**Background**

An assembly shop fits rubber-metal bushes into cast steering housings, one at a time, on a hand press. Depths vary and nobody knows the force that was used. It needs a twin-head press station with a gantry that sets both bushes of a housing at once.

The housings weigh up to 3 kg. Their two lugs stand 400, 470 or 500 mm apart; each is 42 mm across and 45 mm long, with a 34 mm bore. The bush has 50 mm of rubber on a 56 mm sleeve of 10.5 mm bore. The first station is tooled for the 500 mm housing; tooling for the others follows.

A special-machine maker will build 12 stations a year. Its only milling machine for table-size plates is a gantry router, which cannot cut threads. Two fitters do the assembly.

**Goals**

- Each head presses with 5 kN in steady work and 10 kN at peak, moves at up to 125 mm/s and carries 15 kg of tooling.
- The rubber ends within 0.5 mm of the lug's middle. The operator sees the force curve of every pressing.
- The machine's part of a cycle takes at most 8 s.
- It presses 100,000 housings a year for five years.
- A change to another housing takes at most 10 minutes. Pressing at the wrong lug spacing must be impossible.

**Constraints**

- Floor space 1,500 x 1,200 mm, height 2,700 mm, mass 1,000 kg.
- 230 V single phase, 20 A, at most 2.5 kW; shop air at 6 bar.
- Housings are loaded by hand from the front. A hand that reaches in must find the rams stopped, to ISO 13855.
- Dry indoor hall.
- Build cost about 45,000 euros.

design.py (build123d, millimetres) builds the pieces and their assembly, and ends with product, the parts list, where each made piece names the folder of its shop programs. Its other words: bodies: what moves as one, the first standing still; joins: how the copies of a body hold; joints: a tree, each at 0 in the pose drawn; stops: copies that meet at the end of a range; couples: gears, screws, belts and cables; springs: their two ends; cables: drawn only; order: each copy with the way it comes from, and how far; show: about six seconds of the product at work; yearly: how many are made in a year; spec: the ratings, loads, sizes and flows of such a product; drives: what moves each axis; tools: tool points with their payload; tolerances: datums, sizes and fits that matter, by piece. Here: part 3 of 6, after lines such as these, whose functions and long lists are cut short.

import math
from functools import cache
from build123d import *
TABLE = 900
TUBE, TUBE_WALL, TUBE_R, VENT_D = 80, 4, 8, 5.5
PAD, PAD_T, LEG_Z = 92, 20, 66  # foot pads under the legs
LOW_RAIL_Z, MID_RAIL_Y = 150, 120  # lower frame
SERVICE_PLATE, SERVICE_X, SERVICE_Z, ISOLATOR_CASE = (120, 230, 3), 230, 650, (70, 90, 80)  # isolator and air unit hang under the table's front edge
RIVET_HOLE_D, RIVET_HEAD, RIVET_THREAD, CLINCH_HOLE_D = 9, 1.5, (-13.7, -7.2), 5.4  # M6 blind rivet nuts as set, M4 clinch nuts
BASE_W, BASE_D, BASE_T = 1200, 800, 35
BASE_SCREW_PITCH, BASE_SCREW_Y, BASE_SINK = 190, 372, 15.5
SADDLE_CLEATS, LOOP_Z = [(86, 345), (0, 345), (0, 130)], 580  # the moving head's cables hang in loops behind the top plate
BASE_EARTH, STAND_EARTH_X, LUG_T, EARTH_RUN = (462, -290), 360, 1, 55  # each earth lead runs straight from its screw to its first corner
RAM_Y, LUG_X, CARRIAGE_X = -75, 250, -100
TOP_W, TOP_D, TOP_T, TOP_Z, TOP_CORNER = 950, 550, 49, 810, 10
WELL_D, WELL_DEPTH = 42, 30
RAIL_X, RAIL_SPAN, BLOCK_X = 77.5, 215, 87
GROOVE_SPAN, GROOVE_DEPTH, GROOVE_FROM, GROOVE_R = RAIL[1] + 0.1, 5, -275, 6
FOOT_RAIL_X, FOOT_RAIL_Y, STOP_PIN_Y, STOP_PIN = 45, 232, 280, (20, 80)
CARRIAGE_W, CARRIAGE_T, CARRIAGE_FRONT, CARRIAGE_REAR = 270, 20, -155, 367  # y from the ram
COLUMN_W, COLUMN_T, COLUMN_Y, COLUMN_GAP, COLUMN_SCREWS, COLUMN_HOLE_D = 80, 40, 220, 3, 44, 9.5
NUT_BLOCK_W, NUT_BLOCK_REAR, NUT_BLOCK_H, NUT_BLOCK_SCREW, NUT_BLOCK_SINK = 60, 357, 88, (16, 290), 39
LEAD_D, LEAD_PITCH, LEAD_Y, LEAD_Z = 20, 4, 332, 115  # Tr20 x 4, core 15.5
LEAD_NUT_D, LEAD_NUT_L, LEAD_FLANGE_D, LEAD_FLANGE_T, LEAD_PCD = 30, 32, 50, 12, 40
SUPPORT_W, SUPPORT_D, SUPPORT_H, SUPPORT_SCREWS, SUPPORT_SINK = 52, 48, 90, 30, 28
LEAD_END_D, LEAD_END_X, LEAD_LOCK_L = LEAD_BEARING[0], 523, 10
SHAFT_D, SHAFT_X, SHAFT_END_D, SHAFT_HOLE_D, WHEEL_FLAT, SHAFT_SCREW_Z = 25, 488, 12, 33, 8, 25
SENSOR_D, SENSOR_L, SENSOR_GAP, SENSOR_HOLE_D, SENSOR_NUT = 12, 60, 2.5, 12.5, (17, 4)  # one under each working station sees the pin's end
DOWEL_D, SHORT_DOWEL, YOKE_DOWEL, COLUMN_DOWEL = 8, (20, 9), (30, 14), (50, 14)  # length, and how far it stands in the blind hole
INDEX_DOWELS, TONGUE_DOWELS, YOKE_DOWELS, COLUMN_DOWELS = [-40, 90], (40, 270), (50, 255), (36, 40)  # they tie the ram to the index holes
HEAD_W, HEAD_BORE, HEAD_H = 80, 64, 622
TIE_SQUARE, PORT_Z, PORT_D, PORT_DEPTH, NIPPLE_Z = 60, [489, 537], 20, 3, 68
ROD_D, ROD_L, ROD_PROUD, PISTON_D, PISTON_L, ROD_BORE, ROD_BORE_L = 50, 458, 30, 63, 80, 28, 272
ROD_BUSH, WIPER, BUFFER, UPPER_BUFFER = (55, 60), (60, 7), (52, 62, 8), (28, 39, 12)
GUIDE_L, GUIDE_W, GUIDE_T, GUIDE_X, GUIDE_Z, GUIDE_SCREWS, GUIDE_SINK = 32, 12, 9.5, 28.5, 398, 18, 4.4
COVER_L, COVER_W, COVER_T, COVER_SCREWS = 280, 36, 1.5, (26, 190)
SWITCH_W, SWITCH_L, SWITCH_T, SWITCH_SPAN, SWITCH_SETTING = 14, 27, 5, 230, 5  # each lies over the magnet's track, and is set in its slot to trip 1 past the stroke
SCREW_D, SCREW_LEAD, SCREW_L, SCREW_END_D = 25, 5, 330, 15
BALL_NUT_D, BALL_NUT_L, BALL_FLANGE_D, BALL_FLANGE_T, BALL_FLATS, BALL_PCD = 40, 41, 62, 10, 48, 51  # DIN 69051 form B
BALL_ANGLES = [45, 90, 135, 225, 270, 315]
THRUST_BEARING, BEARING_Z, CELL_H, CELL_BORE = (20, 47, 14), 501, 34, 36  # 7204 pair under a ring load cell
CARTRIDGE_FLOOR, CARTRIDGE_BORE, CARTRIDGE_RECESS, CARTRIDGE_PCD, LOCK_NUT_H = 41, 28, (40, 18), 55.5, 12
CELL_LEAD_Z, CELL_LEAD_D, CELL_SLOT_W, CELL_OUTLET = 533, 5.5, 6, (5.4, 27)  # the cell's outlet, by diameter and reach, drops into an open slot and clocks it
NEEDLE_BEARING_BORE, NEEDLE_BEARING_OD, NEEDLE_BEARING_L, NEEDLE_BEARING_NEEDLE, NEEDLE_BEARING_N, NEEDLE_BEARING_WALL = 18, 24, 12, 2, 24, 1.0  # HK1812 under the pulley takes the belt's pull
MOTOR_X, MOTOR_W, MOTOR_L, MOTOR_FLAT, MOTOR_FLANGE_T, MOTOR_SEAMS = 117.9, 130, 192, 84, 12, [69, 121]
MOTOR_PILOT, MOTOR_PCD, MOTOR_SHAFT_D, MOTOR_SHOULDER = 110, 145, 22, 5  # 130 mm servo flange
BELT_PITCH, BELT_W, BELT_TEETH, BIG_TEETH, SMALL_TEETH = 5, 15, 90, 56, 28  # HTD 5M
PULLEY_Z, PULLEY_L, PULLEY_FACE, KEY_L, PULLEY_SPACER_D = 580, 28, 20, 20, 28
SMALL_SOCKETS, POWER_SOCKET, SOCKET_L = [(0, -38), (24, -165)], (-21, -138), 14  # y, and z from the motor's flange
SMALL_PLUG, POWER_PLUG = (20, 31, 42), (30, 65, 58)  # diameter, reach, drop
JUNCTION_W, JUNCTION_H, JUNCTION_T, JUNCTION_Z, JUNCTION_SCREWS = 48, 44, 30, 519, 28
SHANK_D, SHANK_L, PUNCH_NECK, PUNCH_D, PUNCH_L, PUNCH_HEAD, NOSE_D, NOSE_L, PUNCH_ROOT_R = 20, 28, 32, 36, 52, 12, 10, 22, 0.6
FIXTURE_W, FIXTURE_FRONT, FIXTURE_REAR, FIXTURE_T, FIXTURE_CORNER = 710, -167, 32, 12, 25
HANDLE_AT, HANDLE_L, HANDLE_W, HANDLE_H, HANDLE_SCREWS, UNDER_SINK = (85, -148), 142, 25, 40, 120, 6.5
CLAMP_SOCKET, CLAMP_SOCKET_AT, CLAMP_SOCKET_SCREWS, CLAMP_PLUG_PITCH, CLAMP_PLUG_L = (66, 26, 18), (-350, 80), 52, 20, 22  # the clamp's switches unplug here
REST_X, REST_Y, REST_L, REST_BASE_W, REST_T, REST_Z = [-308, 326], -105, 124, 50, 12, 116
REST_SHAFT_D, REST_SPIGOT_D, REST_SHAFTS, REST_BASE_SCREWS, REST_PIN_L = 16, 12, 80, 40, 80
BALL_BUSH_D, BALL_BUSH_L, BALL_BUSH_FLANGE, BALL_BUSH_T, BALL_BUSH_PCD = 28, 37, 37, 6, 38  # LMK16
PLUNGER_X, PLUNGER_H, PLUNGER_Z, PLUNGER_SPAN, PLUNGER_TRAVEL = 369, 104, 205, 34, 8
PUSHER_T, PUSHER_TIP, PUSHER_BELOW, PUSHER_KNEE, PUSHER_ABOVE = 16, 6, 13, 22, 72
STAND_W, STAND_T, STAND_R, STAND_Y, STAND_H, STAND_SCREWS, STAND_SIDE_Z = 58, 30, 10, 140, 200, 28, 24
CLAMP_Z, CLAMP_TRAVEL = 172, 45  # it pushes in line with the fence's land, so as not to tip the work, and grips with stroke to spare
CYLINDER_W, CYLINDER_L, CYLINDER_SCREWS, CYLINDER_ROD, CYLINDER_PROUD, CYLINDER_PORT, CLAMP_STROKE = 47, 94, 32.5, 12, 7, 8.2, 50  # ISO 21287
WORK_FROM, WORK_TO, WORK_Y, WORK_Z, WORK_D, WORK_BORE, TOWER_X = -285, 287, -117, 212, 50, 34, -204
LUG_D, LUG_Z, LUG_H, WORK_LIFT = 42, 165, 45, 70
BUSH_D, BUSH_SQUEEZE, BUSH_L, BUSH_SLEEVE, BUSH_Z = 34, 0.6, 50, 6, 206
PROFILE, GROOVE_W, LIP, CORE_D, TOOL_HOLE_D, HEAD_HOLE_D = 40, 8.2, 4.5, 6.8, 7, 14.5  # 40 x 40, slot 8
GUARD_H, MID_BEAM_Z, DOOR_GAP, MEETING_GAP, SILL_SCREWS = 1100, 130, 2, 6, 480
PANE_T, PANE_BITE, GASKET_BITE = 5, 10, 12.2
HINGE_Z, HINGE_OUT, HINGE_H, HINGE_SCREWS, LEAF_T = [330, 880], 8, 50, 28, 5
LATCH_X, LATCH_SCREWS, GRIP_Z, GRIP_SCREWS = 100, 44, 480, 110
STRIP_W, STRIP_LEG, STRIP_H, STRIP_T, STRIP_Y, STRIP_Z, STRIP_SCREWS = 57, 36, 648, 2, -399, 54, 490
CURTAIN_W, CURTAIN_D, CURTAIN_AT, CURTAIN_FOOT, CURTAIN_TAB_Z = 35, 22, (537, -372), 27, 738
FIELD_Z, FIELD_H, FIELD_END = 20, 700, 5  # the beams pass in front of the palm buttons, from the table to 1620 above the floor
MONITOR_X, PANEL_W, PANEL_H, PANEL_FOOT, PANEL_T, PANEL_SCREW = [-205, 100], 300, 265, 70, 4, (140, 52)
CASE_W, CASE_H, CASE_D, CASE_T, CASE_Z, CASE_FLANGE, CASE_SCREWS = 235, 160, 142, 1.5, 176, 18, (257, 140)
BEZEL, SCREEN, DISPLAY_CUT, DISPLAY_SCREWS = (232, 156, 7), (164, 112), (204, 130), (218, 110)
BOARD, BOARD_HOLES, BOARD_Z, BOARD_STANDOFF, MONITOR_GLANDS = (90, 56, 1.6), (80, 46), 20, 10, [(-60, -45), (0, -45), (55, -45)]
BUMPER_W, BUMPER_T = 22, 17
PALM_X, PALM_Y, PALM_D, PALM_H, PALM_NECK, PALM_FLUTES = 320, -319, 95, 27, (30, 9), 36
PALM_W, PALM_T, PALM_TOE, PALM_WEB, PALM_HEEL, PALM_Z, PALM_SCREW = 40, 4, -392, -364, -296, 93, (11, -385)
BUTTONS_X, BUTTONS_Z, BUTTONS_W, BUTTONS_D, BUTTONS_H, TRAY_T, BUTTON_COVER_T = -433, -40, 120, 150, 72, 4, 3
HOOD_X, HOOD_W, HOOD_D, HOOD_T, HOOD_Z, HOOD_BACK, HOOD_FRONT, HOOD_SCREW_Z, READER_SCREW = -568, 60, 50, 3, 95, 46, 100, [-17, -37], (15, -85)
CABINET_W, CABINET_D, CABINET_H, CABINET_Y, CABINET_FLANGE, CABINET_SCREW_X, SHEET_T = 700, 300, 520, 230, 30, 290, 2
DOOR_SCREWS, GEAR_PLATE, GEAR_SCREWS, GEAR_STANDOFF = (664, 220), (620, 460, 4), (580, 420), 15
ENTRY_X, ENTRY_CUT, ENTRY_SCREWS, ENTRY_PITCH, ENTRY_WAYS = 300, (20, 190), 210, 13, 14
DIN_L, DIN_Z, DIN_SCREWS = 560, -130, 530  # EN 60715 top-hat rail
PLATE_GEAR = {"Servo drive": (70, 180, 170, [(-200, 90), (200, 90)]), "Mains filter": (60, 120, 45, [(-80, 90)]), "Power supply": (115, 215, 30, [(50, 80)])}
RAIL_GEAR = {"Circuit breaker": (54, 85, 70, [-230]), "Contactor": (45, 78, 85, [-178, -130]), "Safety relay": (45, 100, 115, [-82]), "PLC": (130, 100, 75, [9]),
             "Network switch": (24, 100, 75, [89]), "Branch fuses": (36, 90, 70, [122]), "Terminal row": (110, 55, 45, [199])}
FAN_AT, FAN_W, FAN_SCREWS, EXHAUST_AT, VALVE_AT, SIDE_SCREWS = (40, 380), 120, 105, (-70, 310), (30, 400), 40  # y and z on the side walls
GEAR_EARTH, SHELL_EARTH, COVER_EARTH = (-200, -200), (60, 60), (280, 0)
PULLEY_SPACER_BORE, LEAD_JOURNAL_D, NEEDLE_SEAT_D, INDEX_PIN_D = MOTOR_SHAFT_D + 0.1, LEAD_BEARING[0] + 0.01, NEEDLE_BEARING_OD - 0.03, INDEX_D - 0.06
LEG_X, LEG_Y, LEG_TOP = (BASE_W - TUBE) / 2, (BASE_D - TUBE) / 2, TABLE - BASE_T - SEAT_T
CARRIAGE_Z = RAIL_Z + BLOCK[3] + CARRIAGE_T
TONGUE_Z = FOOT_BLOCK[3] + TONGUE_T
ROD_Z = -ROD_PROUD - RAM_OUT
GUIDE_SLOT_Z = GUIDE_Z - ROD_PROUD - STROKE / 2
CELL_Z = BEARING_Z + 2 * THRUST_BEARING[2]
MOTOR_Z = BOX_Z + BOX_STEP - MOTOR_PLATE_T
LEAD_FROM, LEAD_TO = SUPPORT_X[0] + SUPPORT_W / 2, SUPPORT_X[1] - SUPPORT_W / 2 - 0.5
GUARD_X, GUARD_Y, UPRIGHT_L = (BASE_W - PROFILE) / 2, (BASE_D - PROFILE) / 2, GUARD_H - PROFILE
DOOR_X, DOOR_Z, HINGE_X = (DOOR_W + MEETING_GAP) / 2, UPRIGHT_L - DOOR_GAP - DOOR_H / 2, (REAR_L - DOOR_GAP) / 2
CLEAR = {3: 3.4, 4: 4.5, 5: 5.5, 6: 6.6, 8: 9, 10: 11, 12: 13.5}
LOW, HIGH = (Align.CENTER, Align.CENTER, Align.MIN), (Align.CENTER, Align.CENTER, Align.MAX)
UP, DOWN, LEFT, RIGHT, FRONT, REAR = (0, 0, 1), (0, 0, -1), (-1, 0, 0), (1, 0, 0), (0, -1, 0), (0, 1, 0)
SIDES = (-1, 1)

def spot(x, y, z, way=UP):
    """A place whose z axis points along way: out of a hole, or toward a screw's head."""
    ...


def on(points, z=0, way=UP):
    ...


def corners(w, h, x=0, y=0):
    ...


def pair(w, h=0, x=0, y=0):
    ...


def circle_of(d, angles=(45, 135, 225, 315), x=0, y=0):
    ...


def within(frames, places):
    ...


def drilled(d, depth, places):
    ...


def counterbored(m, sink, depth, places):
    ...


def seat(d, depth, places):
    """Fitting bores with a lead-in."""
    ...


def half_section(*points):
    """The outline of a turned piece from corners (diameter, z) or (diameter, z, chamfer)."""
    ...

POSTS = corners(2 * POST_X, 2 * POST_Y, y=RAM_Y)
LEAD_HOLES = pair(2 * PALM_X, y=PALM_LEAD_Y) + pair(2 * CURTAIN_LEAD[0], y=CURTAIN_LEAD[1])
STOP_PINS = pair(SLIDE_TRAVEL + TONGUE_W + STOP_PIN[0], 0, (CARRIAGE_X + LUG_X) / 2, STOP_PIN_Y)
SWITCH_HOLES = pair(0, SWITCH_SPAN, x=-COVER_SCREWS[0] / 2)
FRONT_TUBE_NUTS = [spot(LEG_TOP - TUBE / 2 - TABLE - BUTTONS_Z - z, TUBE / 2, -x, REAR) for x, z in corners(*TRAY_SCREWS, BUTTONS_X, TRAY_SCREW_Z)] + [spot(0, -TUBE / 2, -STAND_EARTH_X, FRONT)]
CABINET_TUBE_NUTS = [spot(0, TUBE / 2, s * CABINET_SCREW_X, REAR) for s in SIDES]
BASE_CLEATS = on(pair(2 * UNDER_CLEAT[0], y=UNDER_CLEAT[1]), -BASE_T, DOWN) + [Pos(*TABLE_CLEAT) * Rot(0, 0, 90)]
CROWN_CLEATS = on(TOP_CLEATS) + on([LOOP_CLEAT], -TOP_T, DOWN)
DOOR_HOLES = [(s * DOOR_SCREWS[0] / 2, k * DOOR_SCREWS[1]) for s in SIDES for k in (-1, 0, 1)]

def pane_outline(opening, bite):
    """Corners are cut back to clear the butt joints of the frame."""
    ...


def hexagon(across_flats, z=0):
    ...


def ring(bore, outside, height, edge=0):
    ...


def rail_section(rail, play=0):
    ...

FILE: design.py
def runner_block(rail, block):
    length, steel, width, top, gap, holes, depth = block
    with BuildPart() as part:
        with Locations((0, 0, gap)):
            Box(steel, width, top - gap, align=LOW)
            Box(length, width - 2, 0.78 * (top - gap), align=LOW)  # end caps
            Box(length, 0.4 * width, 0.93 * (top - gap), align=LOW)
        drilled(0.08 * top, 1.5, on(pair(steel + 0.1 * length), gap + 0.93 * (top - gap)))  # plugged oil ports in each cap's top and sides
        drilled(0.1 * top, 1.5, [spot(i * (length + steel) / 4, s * (width / 2 - 1), top / 2, (0, s, 0)) for i in SIDES for s in SIDES])
        with Locations(spot(length / 2, 0, rail[2] + 0.13 * top, RIGHT)):  # grease nipple
            Cylinder(0.05 * top, 0.1 * top, align=LOW)
        extrude(rail_section(rail, 0.05), amount=length, both=True, mode=Mode.SUBTRACT)
        drilled(rail[4], depth, on(corners(holes, holes), top))
    return part.part


def ball_bearing_rings(bore, outside, width):
    split = bore + 0.32 * (outside - bore)
    return ring(bore, split, width), ring(split + 0.1, outside, width, 0.3)


def angular_bearing_rings(bore, outside, width):
    middle, ball = (bore + outside) / 2, 0.29 * (outside - bore)
    with BuildPart() as inner:
        revolve(half_section((bore, 0, 1), (middle - 4, 0), (middle - 4, width), (bore, width, 1)), Axis.Z)
        with Locations((0, 0, width / 2)), PolarLocations(middle / 2, 11):
            Sphere(ball / 2)
    with BuildPart() as outer:
        revolve(half_section((middle + 4, 0), (outside, 0, 1), (outside, width, 1), (middle + 4, width)), Axis.Z)
        with Locations((0, 0, width / 2)):
            Torus(middle / 2, ball / 2 + 0.04, mode=Mode.SUBTRACT)
    return inner.part, outer.part


def make_needle_bearing_cup():
    with BuildPart() as cup:
        Cylinder(NEEDLE_BEARING_OD / 2, NEEDLE_BEARING_L)
        fillet(cup.edges().filter_by(GeomType.CIRCLE), 0.8 * NEEDLE_BEARING_WALL)  # drawn and rolled over
        Cylinder(NEEDLE_BEARING_OD / 2 - NEEDLE_BEARING_WALL, NEEDLE_BEARING_L - 2 * NEEDLE_BEARING_WALL, mode=Mode.SUBTRACT)
        Cylinder(NEEDLE_BEARING_BORE / 2 + 0.2 * NEEDLE_BEARING_NEEDLE, NEEDLE_BEARING_L, mode=Mode.SUBTRACT)  # the lips keep the cage in
    return Pos(0, 0, NEEDLE_BEARING_L / 2) * cup.part


def make_needle_bearing_needles():
    middle, room = (NEEDLE_BEARING_BORE + NEEDLE_BEARING_NEEDLE) / 2, NEEDLE_BEARING_L - 2 * NEEDLE_BEARING_WALL
    with BuildPart() as needles:
        Cylinder(middle + 0.25 * NEEDLE_BEARING_NEEDLE, room - 0.2)  # the cage
        Cylinder(middle - 0.2 * NEEDLE_BEARING_NEEDLE, room, mode=Mode.SUBTRACT)
        with PolarLocations(middle, NEEDLE_BEARING_N):
            Cylinder(NEEDLE_BEARING_NEEDLE / 2 - 0.01, room - 0.4 * NEEDLE_BEARING_NEEDLE - 0.6)
    return Pos(0, 0, NEEDLE_BEARING_L / 2) * needles.part


def o_ring(bore, cord):
    with BuildPart() as part:
        Torus((bore + cord) / 2, cord / 2)
    return part.part


def make_station_sensor():
    with BuildPart() as sensor:
        revolve(half_section((0, -SENSOR_L), (10, -SENSOR_L, 1), (10, 8 - SENSOR_L), (SENSOR_D, 8 - SENSOR_L), (SENSOR_D, 0, 0.5), (0, 0)), Axis.Z)
    return sensor.part


def make_lead_screw():
    journal, lock_end, plain = LEAD_JOURNAL_D, LEAD_FROM - SUPPORT_W - LEAD_LOCK_L, LEAD_END_D - 0.03
    with BuildPart() as screw:
        revolve(half_section((0, lock_end), (journal, lock_end, 0.5), (journal, LEAD_FROM), (LEAD_D, LEAD_FROM, 0.3), (LEAD_D, LEAD_TO, 0.3), (journal, LEAD_TO), (journal, SHAFT_X - 1.5),
                             (plain, SHAFT_X - 0.5), (plain, LEAD_END_X, 0.5), (0, LEAD_END_X)), Axis.Z)
        with Locations((0, LEAD_END_D - 1, SHAFT_X + SHAFT_SCREW_Z)):  # flat for the set screw
            Box(LEAD_END_D, LEAD_END_D, 8, mode=Mode.SUBTRACT)
    return screw.part


def make_lead_nut():
    with BuildPart() as nut:
        revolve(half_section((LEAD_D, -LEAD_NUT_L), (LEAD_NUT_D, -LEAD_NUT_L, 1), (LEAD_NUT_D, 0), (LEAD_FLANGE_D, 0), (LEAD_FLANGE_D, LEAD_FLANGE_T, 0.5), (LEAD_D, LEAD_FLANGE_T)), Axis.Z)
        drilled(CLEAR[5], LEAD_FLANGE_T, on(circle_of(LEAD_PCD), LEAD_FLANGE_T))
    return nut.part


def make_crank_handle():
    with BuildPart() as handle:
        revolve(half_section((0, -8), (6, -8, 0.6), (6, 0), (11, 0), (11, 3), (8, 6), (8, 14), (13, 18), (13, 27), (8, 31), (8, 35, 1), (0, 35)), Axis.Z)
    return handle.part


KEYS = {SCREW_END_D: (5, 3, 2.3), MOTOR_SHAFT_D: (6, 3.5, 2.8)}  # DIN 6885: width, depth in the shaft, depth in the hub


def key_seat(shaft_d, z=PULLEY_Z):
    return spot(shaft_d / 2 - KEYS[shaft_d][1], 0, z + PULLEY_L / 2 - 1, RIGHT)


def key_outline(shaft_d):
    with BuildSketch() as outline:
        SlotOverall(KEY_L, KEYS[shaft_d][0], rotation=90)
    return outline.sketch


def parallel_key(shaft_d):
    with BuildPart() as key:
        extrude(key_outline(shaft_d), amount=KEYS[shaft_d][0])
    return key.part


def make_ball_screw():
    journal, thread_end, seat_z = THRUST_BEARING[0], CELL_Z - BEARING_Z + LOCK_NUT_H + 2, PULLEY_Z - BEARING_Z
    top = seat_z + PULLEY_L - 1
    with BuildPart() as screw:
        revolve(half_section((0, -SCREW_L), (SCREW_D, -SCREW_L, 1.2), (SCREW_D, 0), (journal, 0), (journal, thread_end, 0.5), (NEEDLE_BEARING_BORE, thread_end), (NEEDLE_BEARING_BORE, seat_z, 0.3),
                             (SCREW_END_D, seat_z), (SCREW_END_D, top, 0.5), (0, top)), Axis.Z)
        extrude(key_seat(SCREW_END_D, seat_z) * key_outline(SCREW_END_D), amount=10, mode=Mode.SUBTRACT)
        drilled(6, 16, [(0, 0, top)])
    return screw.part


def make_ball_nut():
    with BuildPart() as nut:
        revolve(half_section((SCREW_D, -BALL_NUT_L), (BALL_NUT_D - 0.02, -BALL_NUT_L, 1), (BALL_NUT_D - 0.02, 0), (BALL_FLANGE_D, 0), (BALL_FLANGE_D, BALL_FLANGE_T, 0.5), (SCREW_D, BALL_FLANGE_T)), Axis.Z)
        Box(BALL_FLATS, 2 * BALL_FLANGE_D, 3 * BALL_NUT_L, mode=Mode.INTERSECT)
        drilled(CLEAR[6], BALL_FLANGE_T, on(circle_of(BALL_PCD, BALL_ANGLES), BALL_FLANGE_T))
    return nut.part


def make_load_cell():
    d = THRUST_BEARING[1] - 0.2
    with BuildPart() as cell:
        revolve(half_section((CELL_BORE, 0), (d, 0, 0.5), (d, 9), (d - 5, 11), (d - 5, CELL_H - 11), (d, CELL_H - 9), (d, CELL_H, 0.5), (CELL_BORE, CELL_H)), Axis.Z)
        with Locations(spot(-CELL_OUTLET[1], 0, CELL_LEAD_Z - CELL_Z, LEFT)):  # outlet of its fixed lead
            Cylinder(CELL_OUTLET[0] / 2, 5, align=HIGH)
    return cell.part


def make_wiper():
    outside, height = WIPER
    with BuildPart() as wiper:
        revolve(half_section((ROD_D - 0.6, 0), (ROD_D + 2, 0), (ROD_D + 5, 3), (outside - 3, 1), (outside + 0.3, 1), (outside + 0.3, height + 1, 0.5), (ROD_D + 2, height + 1), (ROD_D - 0.6, 2)), Axis.Z)
    return wiper.part


def make_port_plug():
    with BuildPart() as plug:
        revolve(half_section((0, -4.5), (10, -4.5, 0.5), (10, 0), (14, 0), (14, PORT_DEPTH, 0.4), (0, PORT_DEPTH)), Axis.Z)
        extrude(hexagon(5, PORT_DEPTH), amount=-4, mode=Mode.SUBTRACT)
    return plug.part


def make_grease_nipple():
    with BuildPart() as nipple:
        revolve(half_section((0, -5.5), (6, -5.5, 0.6), (6, 3), (4.5, 4), (4.5, 5.5), (6.5, 7), (6.5, 8.5), (4, 10), (0, 10)), Axis.Z)
        extrude(hexagon(7), amount=3)
    return nipple.part


def make_limit_switch():
    with BuildPart() as switch:
        with BuildSketch():
            with Locations((COVER_SCREWS[0] / 2, 0)):
                RectangleRounded(SWITCH_W, SWITCH_L, 1)
            with Locations((2, 0)):  # slotted lug
                RectangleRounded(12, SWITCH_SETTING + 9, 1)
            SlotCenterToCenter(SWITCH_SETTING, 3.2, rotation=90, mode=Mode.SUBTRACT)
        extrude(amount=SWITCH_T)
    return switch.part


def make_junction_terminal():
    with BuildPart() as block:
        with BuildSketch():
            RectangleRounded(18, 14, 1)
        extrude(amount=SWITCH_T)
        drilled(CLEAR[3], SWITCH_T, [(0, 0, SWITCH_T)])
    return block.part


MOTOR_SOCKETS = [(spot(MOTOR_W / 2, *p, RIGHT), plug) for p, plug in ((POWER_SOCKET, POWER_PLUG), *((p, SMALL_PLUG) for p in SMALL_SOCKETS))]


def motor_section(inset=0):
    with BuildSketch() as section:
        RectangleRounded(MOTOR_W - 2 * inset, MOTOR_FLAT - 2 * inset, 3)
        RectangleRounded(MOTOR_FLAT - 2 * inset, MOTOR_W - 2 * inset, 3)
        Circle(MOTOR_W / 2 - 1 - inset)
    return section.sketch


def make_servo_motor():
    with BuildPart() as motor:
        with BuildSketch() as flange:
            Rectangle(MOTOR_W, MOTOR_W)
            chamfer(flange.vertices(), 10)
        extrude(amount=-MOTOR_FLANGE_T)
        extrude(motor_section(3), amount=-MOTOR_L)
        for top, bottom in zip([0, *MOTOR_SEAMS], [*MOTOR_SEAMS, MOTOR_L + 2]):  # brake, stator and encoder cases
            extrude(Pos(0, 0, -top) * motor_section(), amount=top - bottom + 2)
        with Locations(*on(pair(0, MOTOR_W), -MOTOR_L)):
            Box(48, 14, 35, align=LOW, mode=Mode.SUBTRACT)
            Box(2, 5, MOTOR_L - MOTOR_FLANGE_T, align=LOW, mode=Mode.SUBTRACT)
        revolve(half_section((0, 0), (MOTOR_PILOT - 0.03, 0), (MOTOR_PILOT - 0.03, 3, 0.5), (0, 3)), Axis.Z)
        for place, (d, _, _) in MOTOR_SOCKETS:
            with Locations(place):
                Box(d + 6, d + 6, 3, align=LOW)
                Cylinder(d / 2 - 3, SOCKET_L, align=LOW)
        drilled(CLEAR[8], MOTOR_FLANGE_T, circle_of(MOTOR_PCD))
        drilled(25.1, 63, [(0, 0, 3)])
    return motor.part


def make_motor_shaft():
    seat_z = PULLEY_Z - MOTOR_Z
    top = seat_z + PULLEY_L - 1
    with BuildPart() as shaft:
        revolve(half_section((0, -59.9), (25, -59.9), (25, MOTOR_SHOULDER), (MOTOR_SHAFT_D, MOTOR_SHOULDER), (MOTOR_SHAFT_D, top, 0.5), (0, top)), Axis.Z)
        extrude(key_seat(MOTOR_SHAFT_D, seat_z) * key_outline(MOTOR_SHAFT_D), amount=10, mode=Mode.SUBTRACT)
        drilled(6, 16, [(0, 0, top)])
    return shaft.part


def elbow_plug(d, reach, drop):
    with BuildPart() as plug:
        with BuildLine(Plane.YZ) as path:
            FilletPolyline((0, SOCKET_L), (0, reach), (-drop, reach), radius=0.55 * d)
        with BuildSketch(Plane.XY.offset(SOCKET_L)):
            Circle(0.42 * d)
        sweep(path=path.wire())
        revolve(half_section((d - 6, 3), (d, 3, 1), (d, reach - 0.65 * d, 1), (0, reach - 0.65 * d), (0, SOCKET_L), (d - 6, SOCKET_L)), Axis.Z)  # coupling ring
        with Locations((0, 0, 0.4 * (reach - 0.65 * d))), PolarLocations(d / 2, 12):  # its knurl
            Box(2, d / 10, 0.4 * (reach - 0.65 * d), align=LOW, mode=Mode.SUBTRACT)
        with Locations((0, 0, reach - 0.6 * d)):  # the ring that locks the elbow
            Cylinder(d / 2, 0.2 * d, align=LOW)
        with Locations(spot(0, -drop, reach, REAR)):  # cable nut
            Cylinder(0.44 * d, d / 2, align=LOW)
        extrude(spot(0, -drop, reach, REAR) * hexagon(0.9 * d, 0.15 * d), amount=0.25 * d)
    return plug.part


BIG_R, SMALL_R = (n * BELT_PITCH / (2 * math.pi) for n in (BIG_TEETH, SMALL_TEETH))
BELT_SLOPE = math.asin((BIG_R - SMALL_R) / MOTOR_X)
BELT_RUN, SMALL_WRAP = MOTOR_X * math.cos(BELT_SLOPE), SMALL_R * (math.pi - 2 * BELT_SLOPE)
BELT_BACK, BELT_LAND, BELT_TOOTH = 1.17, 0.57, [(0.6, 1.9), (1.3, 1.2), (1.55, 0)]


def on_belt(s, out=0):
    """The point s along the pitch line, clockwise from the top of the screw's pulley, and out beyond it."""
    a = BELT_SLOPE
    if s < BELT_RUN:
        return (BIG_R + out) * math.sin(a) + s * math.cos(a), (BIG_R + out) * math.cos(a) - s * math.sin(a)
    if (s := s - BELT_RUN) < SMALL_WRAP:
        return MOTOR_X + (SMALL_R + out) * math.sin(a + s / SMALL_R), (SMALL_R + out) * math.cos(a + s / SMALL_R)
    if (s := s - SMALL_WRAP) < BELT_RUN:
        return MOTOR_X + (SMALL_R + out) * math.sin(a) - s * math.cos(a), -(SMALL_R + out) * math.cos(a) - s * math.sin(a)
    return (BIG_R + out) * math.sin(a - (s - BELT_RUN) / BIG_R), -(BIG_R + out) * math.cos(a - (s - BELT_RUN) / BIG_R)


def make_timing_belt():
    tooth = [(-u, depth) for u, depth in BELT_TOOTH[::-1]] + BELT_TOOTH
    (x1, y1), (x2, y2) = on_belt(0, BELT_BACK), on_belt(BELT_RUN, BELT_BACK)
    with BuildPart() as belt:
        with BuildSketch():
            with BuildLine():
                Line((x1, y1), (x2, y2))
                ThreePointArc((x2, y2), (MOTOR_X + SMALL_R + BELT_BACK, 0), (x2, -y2))
                Line((x2, -y2), (x1, -y1))
                ThreePointArc((x1, -y1), (-BIG_R - BELT_BACK, 0), (x1, y1))
            make_face()
            Polygon(*[on_belt((k + 0.5) * BELT_PITCH + u, -BELT_LAND - depth) for k in range(BELT_TEETH) for u, depth in tooth][::-1], align=None, mode=Mode.SUBTRACT)
        extrude(amount=BELT_W / 2, both=True)
    return belt.part


def timing_pulley(teeth, bore, x, meshing_tooth, flanged):
    r, (key, _, keyway) = teeth * BELT_PITCH / (2 * math.pi) - BELT_LAND, KEYS[bore]
    u, v = on_belt((meshing_tooth + 0.5) * BELT_PITCH)
    with BuildPart() as pulley:
        with BuildSketch():
            Circle(r)
            with PolarLocations(r, teeth, math.degrees(math.atan2(v, u - x))):
                SlotOverall(4.3, 3.2, mode=Mode.SUBTRACT)
        extrude(amount=PULLEY_FACE)
        Cylinder(18, PULLEY_L, align=LOW)
        if flanged:
            with Locations((0, 0, 0), (0, 0, PULLEY_FACE - 1.5)):
                Cylinder(r + 2.5, 1.5, align=LOW)
        drilled(bore, PULLEY_L, [(0, 0, PULLEY_L)])
        Box(bore / 2 + keyway, key, PULLEY_L, align=(Align.MIN, Align.CENTER, Align.MIN), mode=Mode.SUBTRACT)
    return pulley.part


def make_ball_bush():
    with BuildPart() as bush:
        with BuildSketch():
            RectangleRounded(BALL_BUSH_FLANGE, BALL_BUSH_FLANGE, 4)
        extrude(amount=BALL_BUSH_T)
        revolve(half_section((0, BALL_BUSH_T - BALL_BUSH_L), (BALL_BUSH_D - 0.02, BALL_BUSH_T - BALL_BUSH_L, 0.5), (BALL_BUSH_D - 0.02, 0), (0, 0)), Axis.Z)
        drilled(REST_SHAFT_D + 0.04, BALL_BUSH_L, [(0, 0, BALL_BUSH_T)])
        drilled(CLEAR[4], BALL_BUSH_T, on(circle_of(BALL_BUSH_PCD), BALL_BUSH_T))
        drilled(7.5, 4.1, on(circle_of(BALL_BUSH_PCD), BALL_BUSH_T))
    return bush.part


def bridge_handle(length, from_below):
    with BuildPart() as handle:
        with BuildSketch(Plane.XZ) as side:
            Rectangle(length, HANDLE_H, align=(Align.CENTER, Align.MIN))
            fillet(side.vertices().group_by(Axis.Y)[-1], 20)
            Rectangle(length - 44, 2 * (HANDLE_H - 11), mode=Mode.SUBTRACT)
        extrude(amount=HANDLE_W / 2, both=True)
        if from_below:
            drilled(6, 13, on(pair(length - 22), 0, DOWN))
        else:
            counterbored(5, HANDLE_H - LEAF_T, HANDLE_H, on(pair(length - 22), HANDLE_H))
    return handle.part


CYLINDER_PORTS = [spot(0, CYLINDER_W / 2, z, REAR) for z in (-CYLINDER_PORT, CYLINDER_PORT - CYLINDER_L)]


def make_clamp_cylinder():
    with BuildPart() as body:
        with BuildSketch():
            RectangleRounded(CYLINDER_W, CYLINDER_W, 4.7)
        extrude(amount=-CYLINDER_L)
        with Locations(*[(-CYLINDER_W / 2, 0, (s * CLAMP_STROKE - CYLINDER_L) / 2) for s in SIDES]):  # reed switches
            Box(4, 5, 24)
        drilled(6, 12, corners(CYLINDER_SCREWS, CYLINDER_SCREWS))
        drilled(9.73, 7.5, CYLINDER_PORTS)  # G1/8
        drilled(CYLINDER_ROD + 0.1, CYLINDER_L - 2 * CYLINDER_PORT, [(0, 0)])
    return body.part


def make_piston_rod():
    with BuildPart() as rod:
        Cylinder(CYLINDER_ROD / 2, CYLINDER_L + CYLINDER_PROUD - 2 * CYLINDER_PORT, align=HIGH)
        drilled(8, 14, [(0, 0)])
    return rod.part


def make_throttle():
    with BuildPart() as throttle:
        revolve(half_section((0, -6), (9.73, -6, 0.5), (9.73, 0), (12, 0), (12, 26, 1), (0, 26)), Axis.Z)
        extrude(hexagon(13), amount=7)
        drilled(4, 32, [(0, 0, 26)])
    return throttle.part


def make_clamp_socket():
    with BuildPart() as block:
        Box(*CLAMP_SOCKET, align=LOW)
        drilled(8, 8, on(pair(CLAMP_PLUG_PITCH), CLAMP_SOCKET[2]))
        drilled(CLEAR[4], CLAMP_SOCKET[2], on(pair(CLAMP_SOCKET_SCREWS), CLAMP_SOCKET[2]))
    return block.part


def make_clamp_plug():
    with BuildPart() as plug:
        revolve(half_section((0, -6), (8, -6, 0.5), (8, 0), (10, 0), (10, CLAMP_PLUG_L, 1), (0, CLAMP_PLUG_L)), Axis.Z)
    return plug.part


def make_steering_housing():
    """The work: a die-cast rack tube with its pinion tower and two lugs. The origin lies on the tube's axis."""
    lugs, rib_z = pair(2 * LUG_X, y=RAM_Y - WORK_Y), LUG_Z + LUG_H - WORK_Z
    back = RAM_Y - WORK_Y + LUG_D / 2 - 3
    tower, yoke = (Plane((TOWER_X + x, 0, 0), z_dir=way).location for x, way in ((0, (-0.36, -0.3, -0.88)), (10, (0.3, -0.6, 0.75))))
    with BuildPart() as housing:
        revolve(spot(0, 0, 0, RIGHT) * half_section((0, WORK_FROM), (WORK_D, WORK_FROM), (WORK_D, -270), (47, -270), (47, -225), (56, -223), (56, -180), (46, -160), (44, -105), (41, -105), (41, 144), (44, 144), (44, 214),
                                                    (WORK_D, 217), (WORK_D, 222), (47, 222), (47, 272), (WORK_D, 272), (WORK_D, WORK_TO), (0, WORK_TO)), Axis.X)
        with Locations(tower):
            Cylinder(22, 72)
        with Locations(spot(TOWER_X + 6, 0, 0, REAR)):  # yoke boss
            Cylinder(22, 46, align=LOW)
        with Locations(tower * Pos(0, 0, 30)):
            Cylinder(27, 14, align=LOW)
        with Locations(tower * Pos(0, 0, 44)):
            Cylinder(31, 14, align=LOW)
        with Locations(yoke):
            Cylinder(14, 48, align=LOW)
        with Locations(*on(lugs, rib_z)):
            Cylinder(LUG_D / 2, LUG_H, align=HIGH)
            Box(LUG_D - 6, 30, 20, align=(Align.CENTER, Align.MAX, Align.MAX))
        with BuildSketch(Plane.XY.offset(rib_z - 1)):  # ribs
            Polygon((LUG_X - 6, back + 8), (LUG_X - 22, back + 8), (170, 36), (170, 15), (LUG_X - 6, 15), align=None)
            Polygon((6 - LUG_X, back), (6 - LUG_X, 15), (-120, 15), align=None)
        extrude(amount=-6)
        with BuildSketch(*[Rot(a, 0, 0) for a in (100, 130, 160)]):
            Polygon((-190, 18), (-125, 18), (-190, 38), align=None)
        extrude(amount=2, both=True)
        with Locations((-4, -18, -8)):  # locating pad
            Box(20, 10, 10)
        drilled(WORK_BORE, WORK_TO - WORK_FROM, [spot(WORK_TO, 0, 0, RIGHT)])
        drilled(36, 22, [tower * Pos(0, 0, 58)])
        drilled(20, 4, [yoke * Pos(0, 0, 48)])
        seat(BUSH_D, 2 * LUG_H, on(lugs, rib_z - LUG_H, DOWN))
    return housing.part


def make_rubber_bush():
    """Rubber bonded to an inner sleeve, with no outer shell: the punch draws it in by the sleeve."""
    with BuildPart() as bush:
        revolve(half_section((NOSE_D + 0.5, 0), (BUSH_D + BUSH_SQUEEZE, 0, 1), (BUSH_D + BUSH_SQUEEZE, BUSH_L, 2), (20, BUSH_L), (20, BUSH_L + BUSH_SLEEVE), (NOSE_D + 0.5, BUSH_L + BUSH_SLEEVE, 1)), Axis.Z)
        with Locations((0, 0, 8)), PolarLocations(BUSH_D / 2, 10):  # flutes
            Box(4, 5, BUSH_L - 18, align=LOW, mode=Mode.SUBTRACT)
    return bush.part


def gasket(opening):
    with BuildPart() as strip:
        extrude(pane_outline(opening, GASKET_BITE), amount=GROOVE_W / 2, both=True)
        extrude(pane_outline(opening, PANE_BITE), amount=PANE_T / 2 - 0.3, both=True, mode=Mode.SUBTRACT)  # the pane stands on its floor and squeezes each lip by 16%
        extrude(pane_outline(opening, 0), amount=GROOVE_W, both=True, mode=Mode.SUBTRACT)
    return strip.part


def hinge_leaf(fixed):
    """The pin lies along z; the leaf reaches toward +x on the frame, and toward -x on the door."""
    s, reach = 1 if fixed else -1, PROFILE / 2 + DOOR_GAP / 2
    with BuildPart() as leaf:
        with Locations((s * (reach + 1.5), -HINGE_OUT)):
            Box(28, LEAF_T, HINGE_H, align=(Align.CENTER, Align.MIN, Align.CENTER))
        for z, height in ((-19, 12), (19, 12)) if fixed else ((0, 25.8),):
            with Locations((0, 0, z)):
                Cylinder(HINGE_OUT - 1, height)
            with Locations((s * 6, -HINGE_OUT, z)):
                Box(10, HINGE_OUT, height, align=(Align.CENTER, Align.MIN, Align.CENTER))
        with Locations((s * (reach + 13), -HINGE_OUT)):  # pads that meet when it is wide open
            Box(5, HINGE_OUT, HINGE_H, align=(Align.CENTER, Align.MIN, Align.CENTER))
        Cylinder(3 if fixed else 3.05, HINGE_H, mode=Mode.ADD if fixed else Mode.SUBTRACT)
        drilled(CLEAR[5], LEAF_T, within([spot(s * reach, -HINGE_OUT, 0, FRONT)], on(pair(0, HINGE_SCREWS))))
    return leaf.part


def door_latch(lip):
    with BuildPart() as block:
        Box(64, 26, 13, align=LOW)
        if lip:  # the magnet's armature, which lies on the switch
            with Locations((0, 13, 13)):
                Box(28, 62, 5, align=(Align.CENTER, Align.MAX, Align.MIN))
        counterbored(5, 13 - LEAF_T, 13, on(pair(LATCH_SCREWS), 13))
    return block.part


def light_curtain(s):
    """s: 1 on the right, -1 on the left. The window looks across the opening."""
    wall, slot = s * (GUARD_X - PROFILE / 2 - CURTAIN_AT[0]), -GUARD_Y - CURTAIN_AT[1]
    top, corner = FIELD_Z + FIELD_H + FIELD_END, (Align.CENTER, Align.MIN, Align.MIN)
    with BuildPart() as curtain:
        with BuildSketch(Plane.XY.offset(top)):
            RectangleRounded(CURTAIN_W, CURTAIN_D, 3)
        extrude(amount=-FIELD_H - 2 * FIELD_END)
        with Locations((0, CURTAIN_D / 2)):  # foot bracket
            Box(24, CURTAIN_FOOT - 3, 3, align=corner)
            Box(24, 3, 2 * FIELD_Z, align=corner)
        with Locations((0, 0, top)):  # swivel and top bracket
            Cylinder(9, 6, align=LOW)
        with Locations((wall / 2, 0, top)):
            Box(abs(wall), CURTAIN_D - 2, 3, align=LOW)
        with Locations((wall - s * 1.5, slot / 2, top)):
            Box(3, CURTAIN_D - 2 - slot, 22, align=LOW)
        extrude(hexagon(5, top + 6), amount=-3, mode=Mode.SUBTRACT)
        with Locations((-s * CURTAIN_W / 2, 0, FIELD_Z)):  # window
            Box(2, 8, FIELD_H, align=LOW, mode=Mode.SUBTRACT)
        drilled(CLEAR[5], 3, [spot(wall, slot, CURTAIN_TAB_Z, (s, 0, 0)), spot(0, CURTAIN_FOOT, 3)])
    return curtain.part


def panel_operator(*outline):
    """The front of a 22 mm control: its head, and the threaded barrel that passes the panel."""
    with BuildPart() as operator:
        revolve(half_section((0, -14), (22, -14, 0.8), (22, 0), *outline, (0, outline[-1][1])), Axis.Z)
    return operator.part


def make_palm_button():
    neck_d, neck_h = PALM_NECK
    with BuildPart() as button:
        add(panel_operator((neck_d, 0), PALM_NECK, (PALM_D, neck_h, 1), (PALM_D, neck_h + 7), (PALM_D - 3, neck_h + 7), (PALM_D - 3, PALM_H, 2), (12, PALM_H), (12, PALM_H + 8, 1)))
        with Locations((0, 0, neck_h)), PolarLocations(PALM_D / 2 + 0.5, PALM_FLUTES):  # fluted skirt
            Cylinder(1.8, 7, align=LOW, mode=Mode.SUBTRACT)
        drilled(5, 3, [(0, 0, PALM_H + 8)])
    return button.part


def make_isolator_knob():
    with BuildPart() as knob:
        revolve(half_section((0, -14), (22, -14, 0.8), (22, 0), (60, 0), (60, 4), (40, 4), (40, 14, 1), (0, 14)), Axis.Z)
        Box(12, 44, 30, align=LOW)
    return knob.part


def contact_block(w, h, depth):
    with BuildPart() as block:
        Cylinder(14.5, 8, align=HIGH)
        with Locations((0, 0, -8)):
            Box(w, h, depth - 8, align=HIGH)
        drilled(22, 14, [(0, 0)])
    return block.part


def make_display():
    with BuildPart() as display:
        with BuildSketch():
            RectangleRounded(*BEZEL[:2], 3)
        extrude(amount=BEZEL[2])
        Box(DISPLAY_CUT[0] - 3, DISPLAY_CUT[1] - 3, 45, align=HIGH)
        with Locations((0, 0, BEZEL[2])):
            Box(*SCREEN, 2, align=HIGH, mode=Mode.SUBTRACT)
            with Locations((0, 24)), GridLocations(SCREEN[0] + 32, 30, 2, 3):  # soft keys, each with its dimple
                Box(20, 22, 0.8, align=HIGH, mode=Mode.SUBTRACT)
                Cylinder(2, 1.5, align=HIGH, mode=Mode.SUBTRACT)
            with Locations((0, -36)), GridLocations(SCREEN[0] + 32, 10, 2, 2):  # sounder slots
                Box(20, 4, 2, align=HIGH, mode=Mode.SUBTRACT)
            with Locations((0, -BEZEL[1] / 2)), GridLocations(37, 1, 5, 1):  # notches of the bezel's clips
                Box(9, 8, 3, align=HIGH, mode=Mode.SUBTRACT)
        drilled(3, 6, on(corners(*DISPLAY_SCREWS), 0, DOWN))
    return display.part


def make_screen():
    with BuildPart() as screen:
        Box(SCREEN[0] - 2.4, SCREEN[1] - 2.4, 1.5, align=LOW)
        with Locations((0, 0, 1.5)):  # the lit area lies inside a frame
            Box(SCREEN[0] - 20, SCREEN[1] - 16, 0.5, align=HIGH, mode=Mode.SUBTRACT)
    return screen.part


def make_bumper():
    with BuildPart() as bumper:
        with BuildSketch():
            Trapezoid(BUMPER_W, BUMPER_T, 82, align=(Align.CENTER, Align.MIN))
        extrude(amount=CASE_H / 2 - CASE_T, both=True)
    return bumper.part


def make_code_reader():
    with BuildPart() as reader:
        with Locations((0, HOOD_T - HOOD_D, READER_SCREW[1] - 5)):  # hinged tab
            Box(48, 5, 28, align=(Align.CENTER, Align.MIN, Align.CENTER))
        with Locations(spot(0, 2 - HOOD_D, -HOOD_FRONT - 6, RIGHT)):
            Cylinder(3, 44)
            with Locations(*[(0, 0, 11 * k - 16.5) for k in range(4)]):  # knuckles
                Cylinder(5, 10)
        with BuildSketch(Location((0, 4 - HOOD_D, -HOOD_FRONT - 8))):
            RectangleRounded(HOOD_W + 2, 30, 3)
        extrude(amount=-70)
        drilled(4, 5, within([spot(0, HOOD_T - HOOD_D, 0, FRONT)], on(pair(2 * READER_SCREW[0], y=READER_SCREW[1]))))
    return reader.part

def plate_unit(name):
    w, h, depth, _ = PLATE_GEAR[name]
    with BuildPart() as unit:
        Box(w, h, depth, align=LOW)
        Box(30, h + 28, 2, align=LOW)
        with Locations((0, h / 4, depth)), GridLocations(1, 7, 1, 8):  # vents
            Box(w - 20, 3, 2, align=HIGH, mode=Mode.SUBTRACT)
        with Locations((0, -h / 4, depth)):  # terminals
            Box(w - 20, 24, 10, align=LOW)
        drilled(5, 2, on(pair(0, h + 14), 2))
    return unit.part


def make_din_rail():
    half = [(13.5, 0), (13.5, 6.5), (17.5, 6.5), (17.5, 7.5), (12.5, 7.5), (12.5, 1)]
    with BuildPart() as rail:
        with BuildSketch(Plane.YZ):
            Polygon(*half, *[(-y, z) for y, z in half[::-1]], align=None)
        extrude(amount=DIN_L / 2, both=True)
        drilled(5.2, 1, on(pair(DIN_SCREWS), 1))
    return rail.part


def rail_unit(name):
    w, h, depth, _ = RAIL_GEAR[name]
    with BuildPart() as unit:
        with Locations((0, 0, 3)):
            Box(w, h, depth - 18, align=LOW)
            Box(w, h - 30, depth - 3, align=LOW)
            Box(w, 31, 3.5, align=LOW, mode=Mode.SUBTRACT)
        with Locations((0, 0, 6.5)):  # spring clip round the rail's lips
            Box(w, 35, 1, align=LOW, mode=Mode.SUBTRACT)
        with Locations((0, 0, depth - 15)), GridLocations(12, h - 15, int(w // 12), 2):  # terminal screws
            Box(6, 6, 3, align=HIGH, mode=Mode.SUBTRACT)
    return unit.part


def make_fan():
    with BuildPart() as fan:
        with BuildSketch():
            RectangleRounded(FAN_W, FAN_W, 6)
            Circle(FAN_W / 2 - 4, mode=Mode.SUBTRACT)
            Circle(22)
        extrude(amount=-25)
        with GridLocations(9, 1, 13, 1):  # finger guard
            Box(2, FAN_W - 4, 2, align=HIGH)
        with Locations((0, 0, -14)), PolarLocations(36, 7):
            Box(32, 20, 1.5, rotation=(35, 0, 0))
        drilled(4, 10, corners(FAN_SCREWS, FAN_SCREWS))
    return fan.part


def make_cable_entry():
    with BuildPart() as entry:
        with BuildSketch():
            RectangleRounded(36, ENTRY_SCREWS + 18, 5)
            with GridLocations(1, ENTRY_PITCH, 1, ENTRY_WAYS):
                Circle(5, mode=Mode.SUBTRACT)
        extrude(amount=12)
        drilled(CLEAR[4], 12, on(pair(0, ENTRY_SCREWS), 12))
    return entry.part


def make_air_unit():
    with BuildPart() as unit:
        Box(60, 44, 50, align=LOW)
        with Locations(spot(0, -20, 27, REAR)):  # bowl and knob
            Cylinder(18, 160)
        Cylinder(20, 70, align=LOW)  # gauge
        with Locations(spot(0, 0, 27, RIGHT)):  # push-in fittings
            Cylinder(6, 88)
        drilled(4, 10, on(pair(SIDE_SCREWS), 0, DOWN))
    return unit.part


def make_exhaust_valve():
    with BuildPart() as valve:
        Box(64, 56, 50, align=LOW)
        with Locations(*on(pair(30, y=28), 27, REAR)):  # a coil for each channel
            Box(24, 30, 32, align=LOW)
        with Locations(spot(0, -28, 27, FRONT)):  # silencer
            Cylinder(11, 40, align=LOW)
        with Locations(spot(0, 0, 27, RIGHT)):  # push-in fittings
            Cylinder(6, 88)
        drilled(4, 10, on(pair(SIDE_SCREWS), 0, DOWN))
    return valve.part


def make_solenoid_valve():
    with BuildPart() as valve:
        Box(66, 34, 22, align=LOW)
        with Locations((52, 0, 1)):  # coil
            Box(40, 28, 28, align=LOW)
        with Locations(*on(pair(24, y=17), 11, REAR), *on([(x, -17) for x in (-20, 0, 20)], 11, FRONT)):  # push-in fittings and silencers
            Cylinder(6, 14, align=LOW)
        drilled(4, 10, on(pair(SIDE_SCREWS), 0, DOWN))
    return valve.part


# ---------------------------------------------------------------- where each copy stands

def at(x, y, z=0, way=UP):
    """A place on the machine, with z counted from the table top."""
    return spot(x, y, TABLE + z, way)


def table(points, z=0, way=UP):
    return [at(x, y, z, way) for x, y in points]


def lifted(places, z):
    return within(places, [Pos(0, 0, z)])


def behind(places, t):
    """The same places on the far side of a wall t thick."""
    return within(places, [spot(0, 0, -t, DOWN)])


def in_heads(*places):
    return within(HEADS, places)


HEADS = [at(-LUG_X, RAM_Y, TOP_Z) * Rot(0, 0, 180), at(CARRIAGE_X, RAM_Y, CARRIAGE_Z)]
TOP, SADDLE, CABINET = at(0, RAM_Y, TOP_Z), HEADS[1], Pos(0, CABINET_Y, LOW_RAIL_Z + TUBE / 2 + RIVET_HEAD)
FRONT_TUBE, CABINET_TUBES = spot(0, -LEG_Y, LEG_TOP - TUBE / 2, LEFT) * Rot(0, 0, -90), on([(0, LEG_Y), (0, MID_RAIL_Y)], LOW_RAIL_Z, RIGHT)
FRONT_NUTS, CABINET_NUTS = within([FRONT_TUBE], FRONT_TUBE_NUTS), within(CABINET_TUBES, CABINET_TUBE_NUTS)
CLEATS = within([at(0, 0)], BASE_CLEATS) + within([TOP], CROWN_CLEATS) + within([SADDLE], on(SADDLE_CLEATS))
LEGS = corners(2 * LEG_X, 2 * LEG_Y)
MOTORS = in_heads(Pos(MOTOR_X, 0, MOTOR_Z))
GUIDES = in_heads(*[spot(s * GUIDE_X, 0, ROD_Z + GUIDE_Z, (s, 0, 0)) for s in SIDES])
FLANKS = in_heads(*[spot(s * HEAD_W / 2, 0, GUIDE_SLOT_Z, (s, 0, 0)) for s in SIDES])
JUNCTIONS = in_heads(spot(-HEAD_W / 2, 0, JUNCTION_Z, LEFT))
LIMITS = within(FLANKS[::2], on(SWITCH_HOLES))
PULLEY_TOPS = in_heads(*on([(0, 0), (MOTOR_X, 0)], PULLEY_Z + PULLEY_L))
LEAD = at(0, LEAD_Y, LEAD_Z, RIGHT)
COLUMN_FRONT, COLUMN_REAR = at(CARRIAGE_X, COLUMN_Y, 0, FRONT), at(CARRIAGE_X, COLUMN_Y + COLUMN_T, 0, REAR)
LEAD_NUT = LEAD * Pos(0, 0, CARRIAGE_X + NUT_BLOCK_W / 2)
ANVILS = [at(s * LUG_X, RAM_Y, FIXTURE_T) * Rot(0, 0, 90 - 90 * s) for s in SIDES]
RESTS = table([(x, REST_Y) for x in REST_X])
REST_POSTS = within(RESTS, on(pair(0, REST_SHAFTS)))
PLUNGERS = within([at(WORK_TO + PUSHER_T, REST_Y, PLUNGER_Z, RIGHT)], on(pair(PLUNGER_SPAN)))
CYLINDER = at(-LUG_X, STAND_Y + STAND_T / 2, CLAMP_Z, FRONT)
PANELS = table([(x, RAM_Y - TOP_D / 2) for x in MONITOR_X], TOP_Z)
DISPLAYS = within(PANELS, [spot(0, 0, CASE_Z, FRONT)])
CASE_BACKS = within(PANELS, [spot(0, PANEL_T + CASE_D, CASE_Z, REAR)])
BOARDS = within(PANELS, [spot(0, PANEL_T + CASE_D - CASE_T - BOARD_STANDOFF, CASE_Z + BOARD_Z, FRONT)])
BOARD_POSTS = within(CASE_BACKS, on(corners(*BOARD_HOLES, y=BOARD_Z)))
CASE_GLANDS = within(CASE_BACKS, on(MONITOR_GLANDS))
PALMS = table(pair(2 * PALM_X, y=PALM_Y), PALM_Z)
BUTTON_BOX, HOOD = at(BUTTONS_X, -BASE_D / 2 - RIVET_HEAD, BUTTONS_Z), at(HOOD_X, -BASE_D / 2, HOOD_Z)
BUTTON_GLAND = BUTTON_BOX * spot(0, -BUTTONS_D / 2, -BUTTONS_H, DOWN)
GEAR = CABINET * spot(0, SHEET_T + GEAR_STANDOFF + GEAR_PLATE[2] - CABINET_D / 2, CABINET_H / 2, REAR)
GEAR_POSTS = within([CABINET * spot(0, -CABINET_D / 2, CABINET_H / 2, FRONT)], on(corners(*GEAR_SCREWS)))
CABINET_FRONT = CABINET * spot(0, CABINET_D / 2, CABINET_H / 2, REAR)
ENTRIES = within([CABINET], on(pair(2 * ENTRY_X), CABINET_H))
FAN = CABINET * spot(CABINET_W / 2, *FAN_AT, RIGHT)
AIR_UNIT, ISOLATOR = (spot(s * SERVICE_X, TUBE / 2 - LEG_Y, SERVICE_Z, FRONT) for s in SIDES)
EXHAUST, VALVE = (CABINET * spot(-CABINET_W / 2, *p, LEFT) for p in (EXHAUST_AT, VALVE_AT))
EARTH_STUDS = [GEAR * spot(*GEAR_EARTH, -GEAR_PLATE[2], DOWN), CABINET * spot(-CABINET_W / 2, *SHELL_EARTH, LEFT) * Rot(0, 0, 90), CABINET_FRONT * Pos(*COVER_EARTH, SHEET_T) * Rot(0, 0, -90)]
EARTH_LUGS = behind(EARTH_STUDS[:1], GEAR_PLATE[2]) + behind(EARTH_STUDS[1:], SHEET_T) + [at(*BASE_EARTH, -BASE_T, DOWN) * Rot(0, 0, -90)] + lifted(FRONT_NUTS[-1:], RIVET_HEAD)
DOORS = [at(s * DOOR_X, GUARD_Y, DOOR_Z) for s in SIDES]
HINGES = [at(s * HINGE_X, BASE_D / 2 + HINGE_OUT, z) * Rot(0, 90 - 90 * s, 0) for s in SIDES for z in HINGE_Z]
GRIPS = [at(s * (PROFILE + MEETING_GAP) / 2, BASE_D / 2, GRIP_Z, REAR) * Rot(0, 0, 90) for s in SIDES]
LATCHES, KEEPERS = ([at(s * LATCH_X, BASE_D / 2, z, REAR) for s in SIDES] for z in (MID_BEAM_Z, MID_BEAM_Z + PROFILE + DOOR_GAP))
SHIELDS = [at(s * (GUARD_X - PROFILE / 2), STRIP_Y, STRIP_Z + STRIP_H / 2) * Rot(0, 90 - 90 * s, 0) for s in SIDES]

# Fixing points on the guard's slots, x along the slot
FRAME_LEAF_SLOTS, DOOR_LEAF_SLOTS = (within(HINGES, [spot(s * (PROFILE + DOOR_GAP) / 2, -HINGE_OUT, z, REAR) * Rot(0, 0, 90) for _, z in pair(0, HINGE_SCREWS)]) for s in (1, -1))
GRIP_SLOTS, LATCH_SLOTS, KEEPER_SLOTS = within(GRIPS, on(pair(GRIP_SCREWS))), within(LATCHES, on(pair(LATCH_SCREWS))), within(KEEPERS, on(pair(LATCH_SCREWS)))
SHIELD_SLOTS = within(SHIELDS, [spot(0, -GUARD_Y - STRIP_Y, z, LEFT) * Rot(0, 0, 90) for _, z in pair(0, STRIP_SCREWS)])
CURTAIN_SLOTS = [at(s * (GUARD_X - PROFILE / 2), -GUARD_Y, CURTAIN_TAB_Z, (-s, 0, 0)) * Rot(0, 0, 90) for s in SIDES]
HOOD_SLOTS = [at(-GUARD_X, -BASE_D / 2, HOOD_Z + z, FRONT) * Rot(0, 0, 90) for z in HOOD_SCREW_Z]

PLACES = {
    "Leg": on(LEGS, LEG_Z),
    "Front tube": [FRONT_TUBE],
    "Long tube": [spot(0, LEG_Y, LEG_TOP - TUBE / 2, RIGHT), spot(0, -LEG_Y, LOW_RAIL_Z, RIGHT)],
    "Cabinet tube": CABINET_TUBES,
    "Rivet nut": FRONT_NUTS + CABINET_NUTS,
    "Side tube": [spot(s * LEG_X, 0, z, REAR) for s in SIDES for z in (LOW_RAIL_Z, LEG_TOP - TUBE / 2)],
    "Foot pad": on(LEGS, LEG_Z),
    "Seat bar": on(pair(0, 2 * BASE_SCREW_Y), LEG_TOP),
    "Service plate": [AIR_UNIT, ISOLATOR],
    "Levelling foot": on(LEGS),
    "Foot nut": on(LEGS, LEG_Z - PAD_T, DOWN),
    "Cabinet shell": [CABINET],
    "Cabinet floor": [CABINET],
    "Cabinet roof": lifted([CABINET], CABINET_H),
    "Cabinet cover": [CABINET_FRONT],
    "Gear plate": [GEAR],
    "Gear standoff": behind(GEAR_POSTS, SHEET_T),
    **{name: within([GEAR], on(unit[3])) for name, unit in PLATE_GEAR.items()},
    "DIN rail": [GEAR * Pos(0, DIN_Z)],
    **{name: [GEAR * Pos(x, DIN_Z) for x in unit[3]] for name, unit in RAIL_GEAR.items()},
    "Cabinet fan": lifted([FAN], -SHEET_T),
    "Isolator knob": [ISOLATOR],
    "Isolator switch": lifted([ISOLATOR], -SERVICE_PLATE[2]),
    "Cable entry": ENTRIES,
    "Cover clinch nut": behind(within([CABINET_FRONT], on(DOOR_HOLES)), SHEET_T),
    "Entry clinch nut": behind(within(ENTRIES, on(pair(0, ENTRY_SCREWS))), SHEET_T),
    "Earth lug": EARTH_LUGS,
    "Earth nut": lifted(EARTH_LUGS[:3], LUG_T),
    "Cable cleat": CLEATS,
    "Table grommet": table(LEAD_HOLES) + table(LEAD_HOLES, -BASE_T, DOWN),
    "Air service unit": [AIR_UNIT],
    "Safety exhaust valve": [EXHAUST],
    "Solenoid valve": [VALVE],

    "Base plate": [at(0, 0)],
    "Post": table(POSTS),
    "Post washer": table(POSTS, -BASE_T, DOWN),
    "Post nut": table(POSTS, TOP_Z - WELL_DEPTH),
    "Top plate": [TOP],
    "Rail": within([TOP], on(pair(0, RAIL_SPAN, x=RAIL_X), -GROOVE_DEPTH)),
    "Runner block": within([TOP], on(corners(2 * BLOCK_X, RAIL_SPAN, x=CARRIAGE_X), -GROOVE_DEPTH)),
    "Saddle plate": [SADDLE],
    "Column yoke": [at(CARRIAGE_X, COLUMN_Y, CARRIAGE_Z - CARRIAGE_T)],
    "Column": [at(CARRIAGE_X, COLUMN_Y + COLUMN_T / 2, TONGUE_Z + COLUMN_GAP)],
    "Lower rail": [at(FOOT_RAIL_X, FOOT_RAIL_Y)],
    "Lower runner block": [at(CARRIAGE_X, FOOT_RAIL_Y)],
    "Slide stop pin": table(STOP_PINS, -30),
    "Tongue": [at(CARRIAGE_X, FOOT_RAIL_Y, TONGUE_Z)],
    "Nut housing": [at(CARRIAGE_X, LEAD_Y, TONGUE_Z)],
    "Tongue dowel": table(pair(TONGUE_DOWELS[0], 0, CARRIAGE_X, TONGUE_DOWELS[1]), TONGUE_Z + SHORT_DOWEL[1], DOWN),
